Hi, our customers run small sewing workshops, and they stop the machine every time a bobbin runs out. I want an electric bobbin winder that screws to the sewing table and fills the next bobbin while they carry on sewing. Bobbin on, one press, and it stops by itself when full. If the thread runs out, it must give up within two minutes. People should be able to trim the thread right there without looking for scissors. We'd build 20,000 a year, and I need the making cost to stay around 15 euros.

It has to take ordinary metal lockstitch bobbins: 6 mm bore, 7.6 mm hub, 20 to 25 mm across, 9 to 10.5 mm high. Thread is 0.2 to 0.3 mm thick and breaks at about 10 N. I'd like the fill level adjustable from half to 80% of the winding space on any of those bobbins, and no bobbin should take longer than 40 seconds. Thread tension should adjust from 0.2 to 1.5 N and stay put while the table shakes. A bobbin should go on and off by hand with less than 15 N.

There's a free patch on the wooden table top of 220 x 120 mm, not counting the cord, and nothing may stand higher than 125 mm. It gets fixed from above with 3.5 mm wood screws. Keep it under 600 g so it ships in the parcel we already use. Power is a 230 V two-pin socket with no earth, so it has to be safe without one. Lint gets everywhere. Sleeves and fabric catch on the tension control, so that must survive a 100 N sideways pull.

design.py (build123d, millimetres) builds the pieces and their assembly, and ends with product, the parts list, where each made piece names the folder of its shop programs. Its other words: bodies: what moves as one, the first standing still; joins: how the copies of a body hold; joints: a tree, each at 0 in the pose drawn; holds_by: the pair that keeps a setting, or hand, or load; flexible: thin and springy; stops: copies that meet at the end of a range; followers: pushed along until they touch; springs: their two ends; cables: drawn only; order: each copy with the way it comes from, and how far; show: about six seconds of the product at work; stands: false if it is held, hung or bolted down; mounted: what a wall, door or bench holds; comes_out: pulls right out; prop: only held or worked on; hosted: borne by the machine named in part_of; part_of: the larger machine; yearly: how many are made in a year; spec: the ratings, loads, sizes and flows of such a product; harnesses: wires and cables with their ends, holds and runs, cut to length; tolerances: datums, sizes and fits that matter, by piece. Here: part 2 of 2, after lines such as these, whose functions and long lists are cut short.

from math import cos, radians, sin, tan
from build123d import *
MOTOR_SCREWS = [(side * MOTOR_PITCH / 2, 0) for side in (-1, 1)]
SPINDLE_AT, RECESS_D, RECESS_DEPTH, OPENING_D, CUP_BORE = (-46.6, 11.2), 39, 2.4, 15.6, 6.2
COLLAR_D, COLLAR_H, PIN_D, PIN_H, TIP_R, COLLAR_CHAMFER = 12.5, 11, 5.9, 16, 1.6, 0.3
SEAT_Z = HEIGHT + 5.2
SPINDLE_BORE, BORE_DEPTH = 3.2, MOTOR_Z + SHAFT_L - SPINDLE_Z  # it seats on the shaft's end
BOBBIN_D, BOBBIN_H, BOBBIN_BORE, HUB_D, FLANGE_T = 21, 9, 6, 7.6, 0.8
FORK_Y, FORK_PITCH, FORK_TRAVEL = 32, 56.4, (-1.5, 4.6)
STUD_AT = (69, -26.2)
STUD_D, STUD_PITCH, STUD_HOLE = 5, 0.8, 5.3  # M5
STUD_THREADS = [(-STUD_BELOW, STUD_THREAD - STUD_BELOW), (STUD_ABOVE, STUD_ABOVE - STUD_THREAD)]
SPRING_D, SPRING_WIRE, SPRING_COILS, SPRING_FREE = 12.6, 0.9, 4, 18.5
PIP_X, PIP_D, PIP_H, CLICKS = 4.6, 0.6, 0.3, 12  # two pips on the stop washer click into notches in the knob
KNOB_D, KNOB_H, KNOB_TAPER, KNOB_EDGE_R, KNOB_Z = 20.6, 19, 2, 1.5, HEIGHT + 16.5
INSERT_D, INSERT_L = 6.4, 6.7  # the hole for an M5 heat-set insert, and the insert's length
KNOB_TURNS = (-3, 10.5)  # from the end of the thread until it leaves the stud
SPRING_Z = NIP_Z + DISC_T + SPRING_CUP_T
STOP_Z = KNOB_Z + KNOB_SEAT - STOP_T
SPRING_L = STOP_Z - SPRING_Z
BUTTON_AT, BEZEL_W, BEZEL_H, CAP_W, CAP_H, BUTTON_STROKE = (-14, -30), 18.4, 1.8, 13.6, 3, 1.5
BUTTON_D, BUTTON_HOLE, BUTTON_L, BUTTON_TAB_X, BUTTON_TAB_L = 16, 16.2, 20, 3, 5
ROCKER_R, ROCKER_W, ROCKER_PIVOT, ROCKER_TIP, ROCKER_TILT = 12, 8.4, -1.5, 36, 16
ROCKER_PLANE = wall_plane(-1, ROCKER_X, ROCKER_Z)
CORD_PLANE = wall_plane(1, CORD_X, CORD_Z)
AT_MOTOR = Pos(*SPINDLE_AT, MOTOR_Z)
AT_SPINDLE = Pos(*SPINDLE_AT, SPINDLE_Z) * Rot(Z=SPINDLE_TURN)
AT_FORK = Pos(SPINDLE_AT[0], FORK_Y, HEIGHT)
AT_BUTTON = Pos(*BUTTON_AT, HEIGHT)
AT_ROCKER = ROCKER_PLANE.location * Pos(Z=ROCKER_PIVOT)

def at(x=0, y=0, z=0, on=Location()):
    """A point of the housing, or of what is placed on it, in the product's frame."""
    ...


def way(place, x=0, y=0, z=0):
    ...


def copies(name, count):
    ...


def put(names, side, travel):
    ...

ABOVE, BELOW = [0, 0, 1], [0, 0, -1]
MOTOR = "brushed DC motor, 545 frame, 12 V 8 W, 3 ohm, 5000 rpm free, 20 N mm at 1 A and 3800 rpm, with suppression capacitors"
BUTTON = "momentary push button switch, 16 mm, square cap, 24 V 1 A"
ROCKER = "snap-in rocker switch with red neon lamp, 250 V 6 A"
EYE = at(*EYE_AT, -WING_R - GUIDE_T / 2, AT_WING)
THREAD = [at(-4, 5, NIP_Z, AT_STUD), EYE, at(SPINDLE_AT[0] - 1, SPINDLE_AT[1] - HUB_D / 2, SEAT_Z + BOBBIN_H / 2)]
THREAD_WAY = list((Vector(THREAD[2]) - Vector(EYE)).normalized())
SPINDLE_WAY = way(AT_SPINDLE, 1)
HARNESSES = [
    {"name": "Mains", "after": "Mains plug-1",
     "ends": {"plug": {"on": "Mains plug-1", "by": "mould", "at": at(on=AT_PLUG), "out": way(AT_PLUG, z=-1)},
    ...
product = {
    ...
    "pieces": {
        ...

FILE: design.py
        "Spindle": {"folder": "spindle", "material": "brass C360", "finish": "nickel"},
        "Grip spring": {"folder": "grip_spring", "material": "stainless spring steel 301", "finish": "stainless steel", "flexible": True},
        "Cutter": {"folder": "cutter", "material": "stainless steel 420", "finish": "stainless steel"},
        "Tension stud": {"folder": "tension_stud", "material": "bolt steel 23MnB4", "finish": "nickel",
                         "threads": [{"male": True, "d": STUD_D, "pitch": STUD_PITCH, "from": [0, 0, a], "to": [0, 0, b]} for a, b in STUD_THREADS]},
        "Guide plate": {"folder": "guide_plate", "material": "steel DC01", "finish": "chrome"},
        "Tension disc": {"folder": "tension_disc", "material": "steel DC01", "finish": "chrome"},
        "Spring cup": {"folder": "spring_cup", "material": "steel DC01", "finish": "blackened steel"},
        "Tension spring": {"folder": "tension_spring", "material": "stainless steel 304", "finish": "stainless steel"},
        "Stop washer": {"folder": "stop_washer", "material": "steel DC01", "finish": "zinc steel"},
        "Control board": {"folder": "control_board", "material": "FR4", "finish": "green"},
        "Bobbin": {"bought": "lockstitch bobbin 21 x 9, bore 6", "material": "aluminium", "finish": "aluminium", "grams": 2, "prop": True},
        "Motor": {"bought": MOTOR, "material": "steel", "finish": "zinc steel", "grams": 155,
                  "threads": [{"male": False, "d": 3, "pitch": 0.5, "from": [x, y, 0], "to": [x, y, -6]} for x, y in MOTOR_SCREWS]},
        "Motor shaft": {"bought": MOTOR, "material": "steel", "finish": "steel", "grams": 3.5},
        "Infrared emitter": {"bought": "infrared emitter diode 940 nm, 3 mm, 1.3 V 20 mA, 30 mW/sr", "material": "epoxy", "finish": "clear", "grams": 0.2},
        "Phototransistor": {"bought": "phototransistor 940 nm, 3 mm, 30 V", "material": "epoxy", "finish": "black plastic", "grams": 0.2},
        "Start button": {"bought": BUTTON, "material": "PA6", "finish": "black plastic", "grams": 6,
                         "threads": [{"male": True, "d": BUTTON_D, "pitch": 1, "from": [0, 0, 0], "to": [0, 0, -BUTTON_L]}]},
        "Button cap": {"bought": BUTTON, "material": "PC", "finish": "#d8232a plastic", "grams": 1},
        "Button nut": {"bought": "panel nut M16x1, 19 across flats", "material": "PA6", "finish": "black plastic", "grams": 0.5,
                       "threads": [{"male": False, "d": BUTTON_D, "pitch": 1, "from": [0, 0, 0], "to": [0, 0, 3]}]},
        "Power switch": {"bought": ROCKER, "material": "PA6", "finish": "black plastic", "grams": 7},
        "Lit rocker": {"bought": ROCKER, "material": "PC", "finish": "#c81e28 plastic", "grams": 1},
        "Strain relief": {"bought": "snap-in strain relief bush for 5 mm cord and a 2.5 mm wall, 11.2 x 10 hole", "material": "PA6", "finish": "black plastic", "grams": 1},
        "Mains plug": {"bought": "moulded two-pin mains plug, 250 V 2.5 A", "material": "PVC", "finish": "black plastic", "grams": 15},
        "Base screw": {"bought": "TAPPING 2.9x9.5"},
        "Board screw": {"bought": "TAPPING 2.9x9.5"},
        "Cutter screw": {"bought": "TAPPING 2.9x9.5"},
        "Blanking screw": {"bought": "ISO7045 M2.5x3"},
        "Blanking insert": {"bought": "INSERT M2.5x3"},
        "Table screw": {"bought": "TAPPING 3.5x13", "hosted": True},
        "Motor screw, nylon patch": {"bought": "ISO7045 M3x6"},
        "Fork screw": {"bought": "ISO7045 M3x16"},
        "Fork washer": {"bought": "ISO7089 M3"},
        "Fork insert": {"bought": "INSERT M3x5"},
        "Knob insert": {"bought": "heat-set insert M5 x 6.7, knurl 7.1, for a 6.4 hole", "material": "brass", "finish": "brass", "grams": 0.7,
                        "threads": [{"male": False, "d": STUD_D, "pitch": STUD_PITCH, "from": [0, 0, 0], "to": [0, 0, -INSERT_L]}]},
        "Set screw, thread lock": {"bought": "ISO4026 M3x5"},
        "Stud washer": {"bought": "ISO7089 M5"},
        "Wave washer": {"bought": "DIN137 M5"},
        "Stud nut": {"bought": "ISO7040 M5"},
    },
    "bodies": {
        "frame": ["Housing-1"],  # the tension discs and the spring cup float on the stud
        "spindle": ["Motor shaft-1", "Spindle-1", "Set screw, thread lock-1", "Grip spring-1"],
        "bobbin": ["Bobbin-1"],
        "fork": ["Sensor fork-1", "Infrared emitter-1", "Phototransistor-1", *copies("Blanking insert", 2), *copies("Blanking screw", 2)],
        "knob": ["Knob-1", "Knob insert-1"],
        "stop washer": ["Stop washer-1"],
        "button": ["Button cap-1"],
        "rocker": ["Lit rocker-1"],
    },
    "joins": [
        ["Label-1", "Housing-1", "glue"],
        ["Power switch-1", "Housing-1", "snap"],
        ["Strain relief-1", "Housing-1", "snap"],
        ["Infrared emitter-1", "Sensor fork-1", "glue"],
        ["Phototransistor-1", "Sensor fork-1", "glue"],
        ["Knob insert-1", "Knob-1", "press"],  # knurled and melted in
        *[[insert, "Sensor fork-1", "press"] for insert in copies("Blanking insert", 2)],  # knurled and melted in
        *[[insert, "Housing-1", "press"] for insert in copies("Fork insert", 2)],  # knurled and melted in
    ],
    "joints": [
        {"name": "wind", "type": "hinge", "on": "frame", "moves": "spindle", "at": at(on=AT_MOTOR), "axis": BELOW},
        {"name": "doff", "type": "slide", "on": "spindle", "moves": "bobbin", "at": at(*SPINDLE_AT, SEAT_Z), "axis": ABOVE,
         "range": [0, PIN_H + 2], "comes_out": True, "holds_by": ["Grip spring-1", "Bobbin-1"]},
        {"name": "fill", "type": "slide", "on": "frame", "moves": "fork", "at": at(on=AT_FORK), "axis": [0, 1, 0],
         "range": FORK_TRAVEL, "holds_by": ["Fork washer-1", "Sensor fork-1"]},
        {"name": "tension", "type": "screw", "on": "frame", "moves": "knob", "at": at(*STUD_AT, KNOB_Z), "axis": ABOVE, "pitch": STUD_PITCH,
         "range": [360 * turns for turns in KNOB_TURNS], "comes_out": True, "holds_by": ["Stop washer-1", "Knob-1"]},
        {"name": "washer", "type": "slide", "on": "frame", "moves": "stop washer", "at": at(*STUD_AT, STOP_Z), "axis": ABOVE,
         "range": [STUD_PITCH * KNOB_TURNS[0] - PIP_H, SPRING_FREE - SPRING_L]},  # it follows the knob until the spring is free
        {"name": "start", "type": "slide", "on": "frame", "moves": "button", "at": at(on=AT_BUTTON), "axis": BELOW, "range": [0, BUTTON_STROKE]},
        {"name": "power", "type": "hinge", "on": "frame", "moves": "rocker", "at": at(on=AT_ROCKER), "axis": way(AT_ROCKER, 0, -1),
         "range": [0, 2 * ROCKER_TILT], "holds_by": ["Lit rocker-1", "Power switch-1"]},
    ],
    "stops": [
        {"joint": "doff", "at": 0, "between": ["Bobbin-1", "Spindle-1"]},
        *[{"joint": "fill", "at": end, "between": ["Sensor fork-1", "Fork screw-1"]} for end in FORK_TRAVEL],
        {"joint": "start", "at": BUTTON_STROKE, "between": ["Button cap-1", "Start button-1"]},
    ],
    "followers": [{"joint": "washer", "between": ["Stop washer-1", "Knob-1"], "toward": 1}],
    "springs": [{"copy": "Tension spring-1", "from": ["frame", at(*STUD_AT, SPRING_Z)], "to": ["stop washer", at(*STUD_AT, STOP_Z)]}],
    "cables": [{"d": 0.35, "finish": "#7a2438 plastic", "through": [["frame", point, THREAD_WAY] for point in THREAD]}],  # sewing thread, which winds on the bobbin
    "harnesses": HARNESSES,
    "order": [
        {"put": ["Housing-1"]},
        put(copies("Fork insert", 2), ABOVE, 10),
        put(["Motor-1", "Motor shaft-1"], BELOW, 85),
        put(copies("Motor screw, nylon patch", 2), ABOVE, 20),
        {"group": "spindle", "steps": [  # the leaf goes in through the window, lower end first, and is slid up
            {"put": ["Spindle-1"]},
            {"put": ["Grip spring-1"], "path": [[0, 0, -2.4], way(AT_SPINDLE, 0, 1.5, 0), way(AT_SPINDLE, 0, 6, 9)]}]},
        put("@spindle", ABOVE, 15),
        put("Set screw, thread lock-1", SPINDLE_WAY, 8),
        {"group": "sensor", "steps": [
            {"put": ["Sensor fork-1"]},
            put("Blanking insert-1", [-1, 0, 0], 8),
            put("Blanking insert-2", [1, 0, 0], 8),
            {"put": ["Infrared emitter-1"], "path": [[4.5, 0, 0], [0, 0, -15]]},
            put("Phototransistor-1", BELOW, 15),
            put("Blanking screw-1", [-1, 0, 0], 8),
            put("Blanking screw-2", [1, 0, 0], 8)]},
        put("@sensor", ABOVE, 30),
        put(copies("Fork washer", 2), ABOVE, 10),
        put(copies("Fork screw", 2), ABOVE, 25),
        put("Cutter-1", ABOVE, 10),
        put(copies("Cutter screw", 2), ABOVE, 12),
        put("Guide plate-1", ABOVE, 10),
        put("Tension stud-1", ABOVE, 40),
        *[put(name, BELOW, 80) for name in ("Stud washer-1", "Wave washer-1", "Stud nut-1")],
        *[put(name, ABOVE, 30) for name in ("Tension disc-1", "Tension disc-2", "Spring cup-1", "Tension spring-1", "Stop washer-1")],
        {"group": "knob", "steps": [{"put": ["Knob-1"]}, put("Knob insert-1", BELOW, 20)]},
        put("@knob", ABOVE, 25),
        put(["Start button-1", "Button cap-1"], ABOVE, 30),
        put("Button nut-1", BELOW, 80),
        put("Control board-1", BELOW, 70),
        put(copies("Board screw", 4), BELOW, 75),
        put(["Power switch-1", "Lit rocker-1"], list(ROCKER_PLANE.z_dir), 30),
        put("Strain relief-1", list(CORD_PLANE.z_dir), 15),  # closed round the cord and pushed in with it
        put("Mains plug-1", ABOVE, 20),
        put("Base-1", BELOW, 65),
        put(copies("Base screw", 4), BELOW, 70),
        put("Label-1", [0, -1, 0], 10),
        put("Table screw-1", ABOVE, 80),
        put("Bobbin-1", ABOVE, 20),
    ],
    "show": [
        {"light": True, "seconds": 0.3},
        {"move": {"tension": -360}, "seconds": 0.8},
        {"move": {"start": BUTTON_STROKE}, "seconds": 0.4},
        {"move": {"start": 0, "wind": 360}, "seconds": 0.4, "steady": True},
        {"move": {"wind": 2880}, "seconds": 2.8, "steady": True},
        {"move": {"doff": PIN_H + 2}, "seconds": 0.8},
        {"move": {"power": 2 * ROCKER_TILT}, "seconds": 0.4},
        {"light": False, "seconds": 0.3},
    ],
    "part_of": "sewing table",  # an accessory that is screwed to it
    "tolerances": {"Spindle": {"general": "ISO 2768-mK", "datums": [[PIN_D / 2 + 1.5, 0, COLLAR_H], [0, SPINDLE_BORE / 2, BORE_DEPTH / 3]],
                               "features": [{"at": [0, SPINDLE_BORE / 2, BORE_DEPTH / 3], "size": "H7"},
                                            {"at": [PIN_D / 2, 0, COLLAR_H + BOBBIN_H / 2], "size": "h8", "position": 0.05}]}},
    "stands": False,
    "mounted": ["Base-1", "Table screw-1", "Mains plug-1"],
    "spec": {"volts": 230, "watts": 15, "rpm": 3800, "grams": 500,
             "mates": [["Housing-1", "16 hole"], ["Start button-1", "16 device"]],
             "work": [{"drive": "wind", "by": "motor", "out": "wind", "travel": 360, "newtons": 19.8, "rated": 20},
                      {"drive": "start", "by": "finger", "out": "start", "travel": BUTTON_STROKE, "newtons": 3}],
             "loads": [{"on": "Spindle-1", "newtons": 15, "way": BELOW, "at": at(*SPINDLE_AT, SEAT_Z)},
                       {"on": "Guide plate-1", "newtons": 10, "way": THREAD_WAY, "at": EYE},
                       {"on": "Knob-1", "newtons": 100, "way": [1, 0, 0], "at": at(*STUD_AT, KNOB_Z + KNOB_H / 2)}]},
}
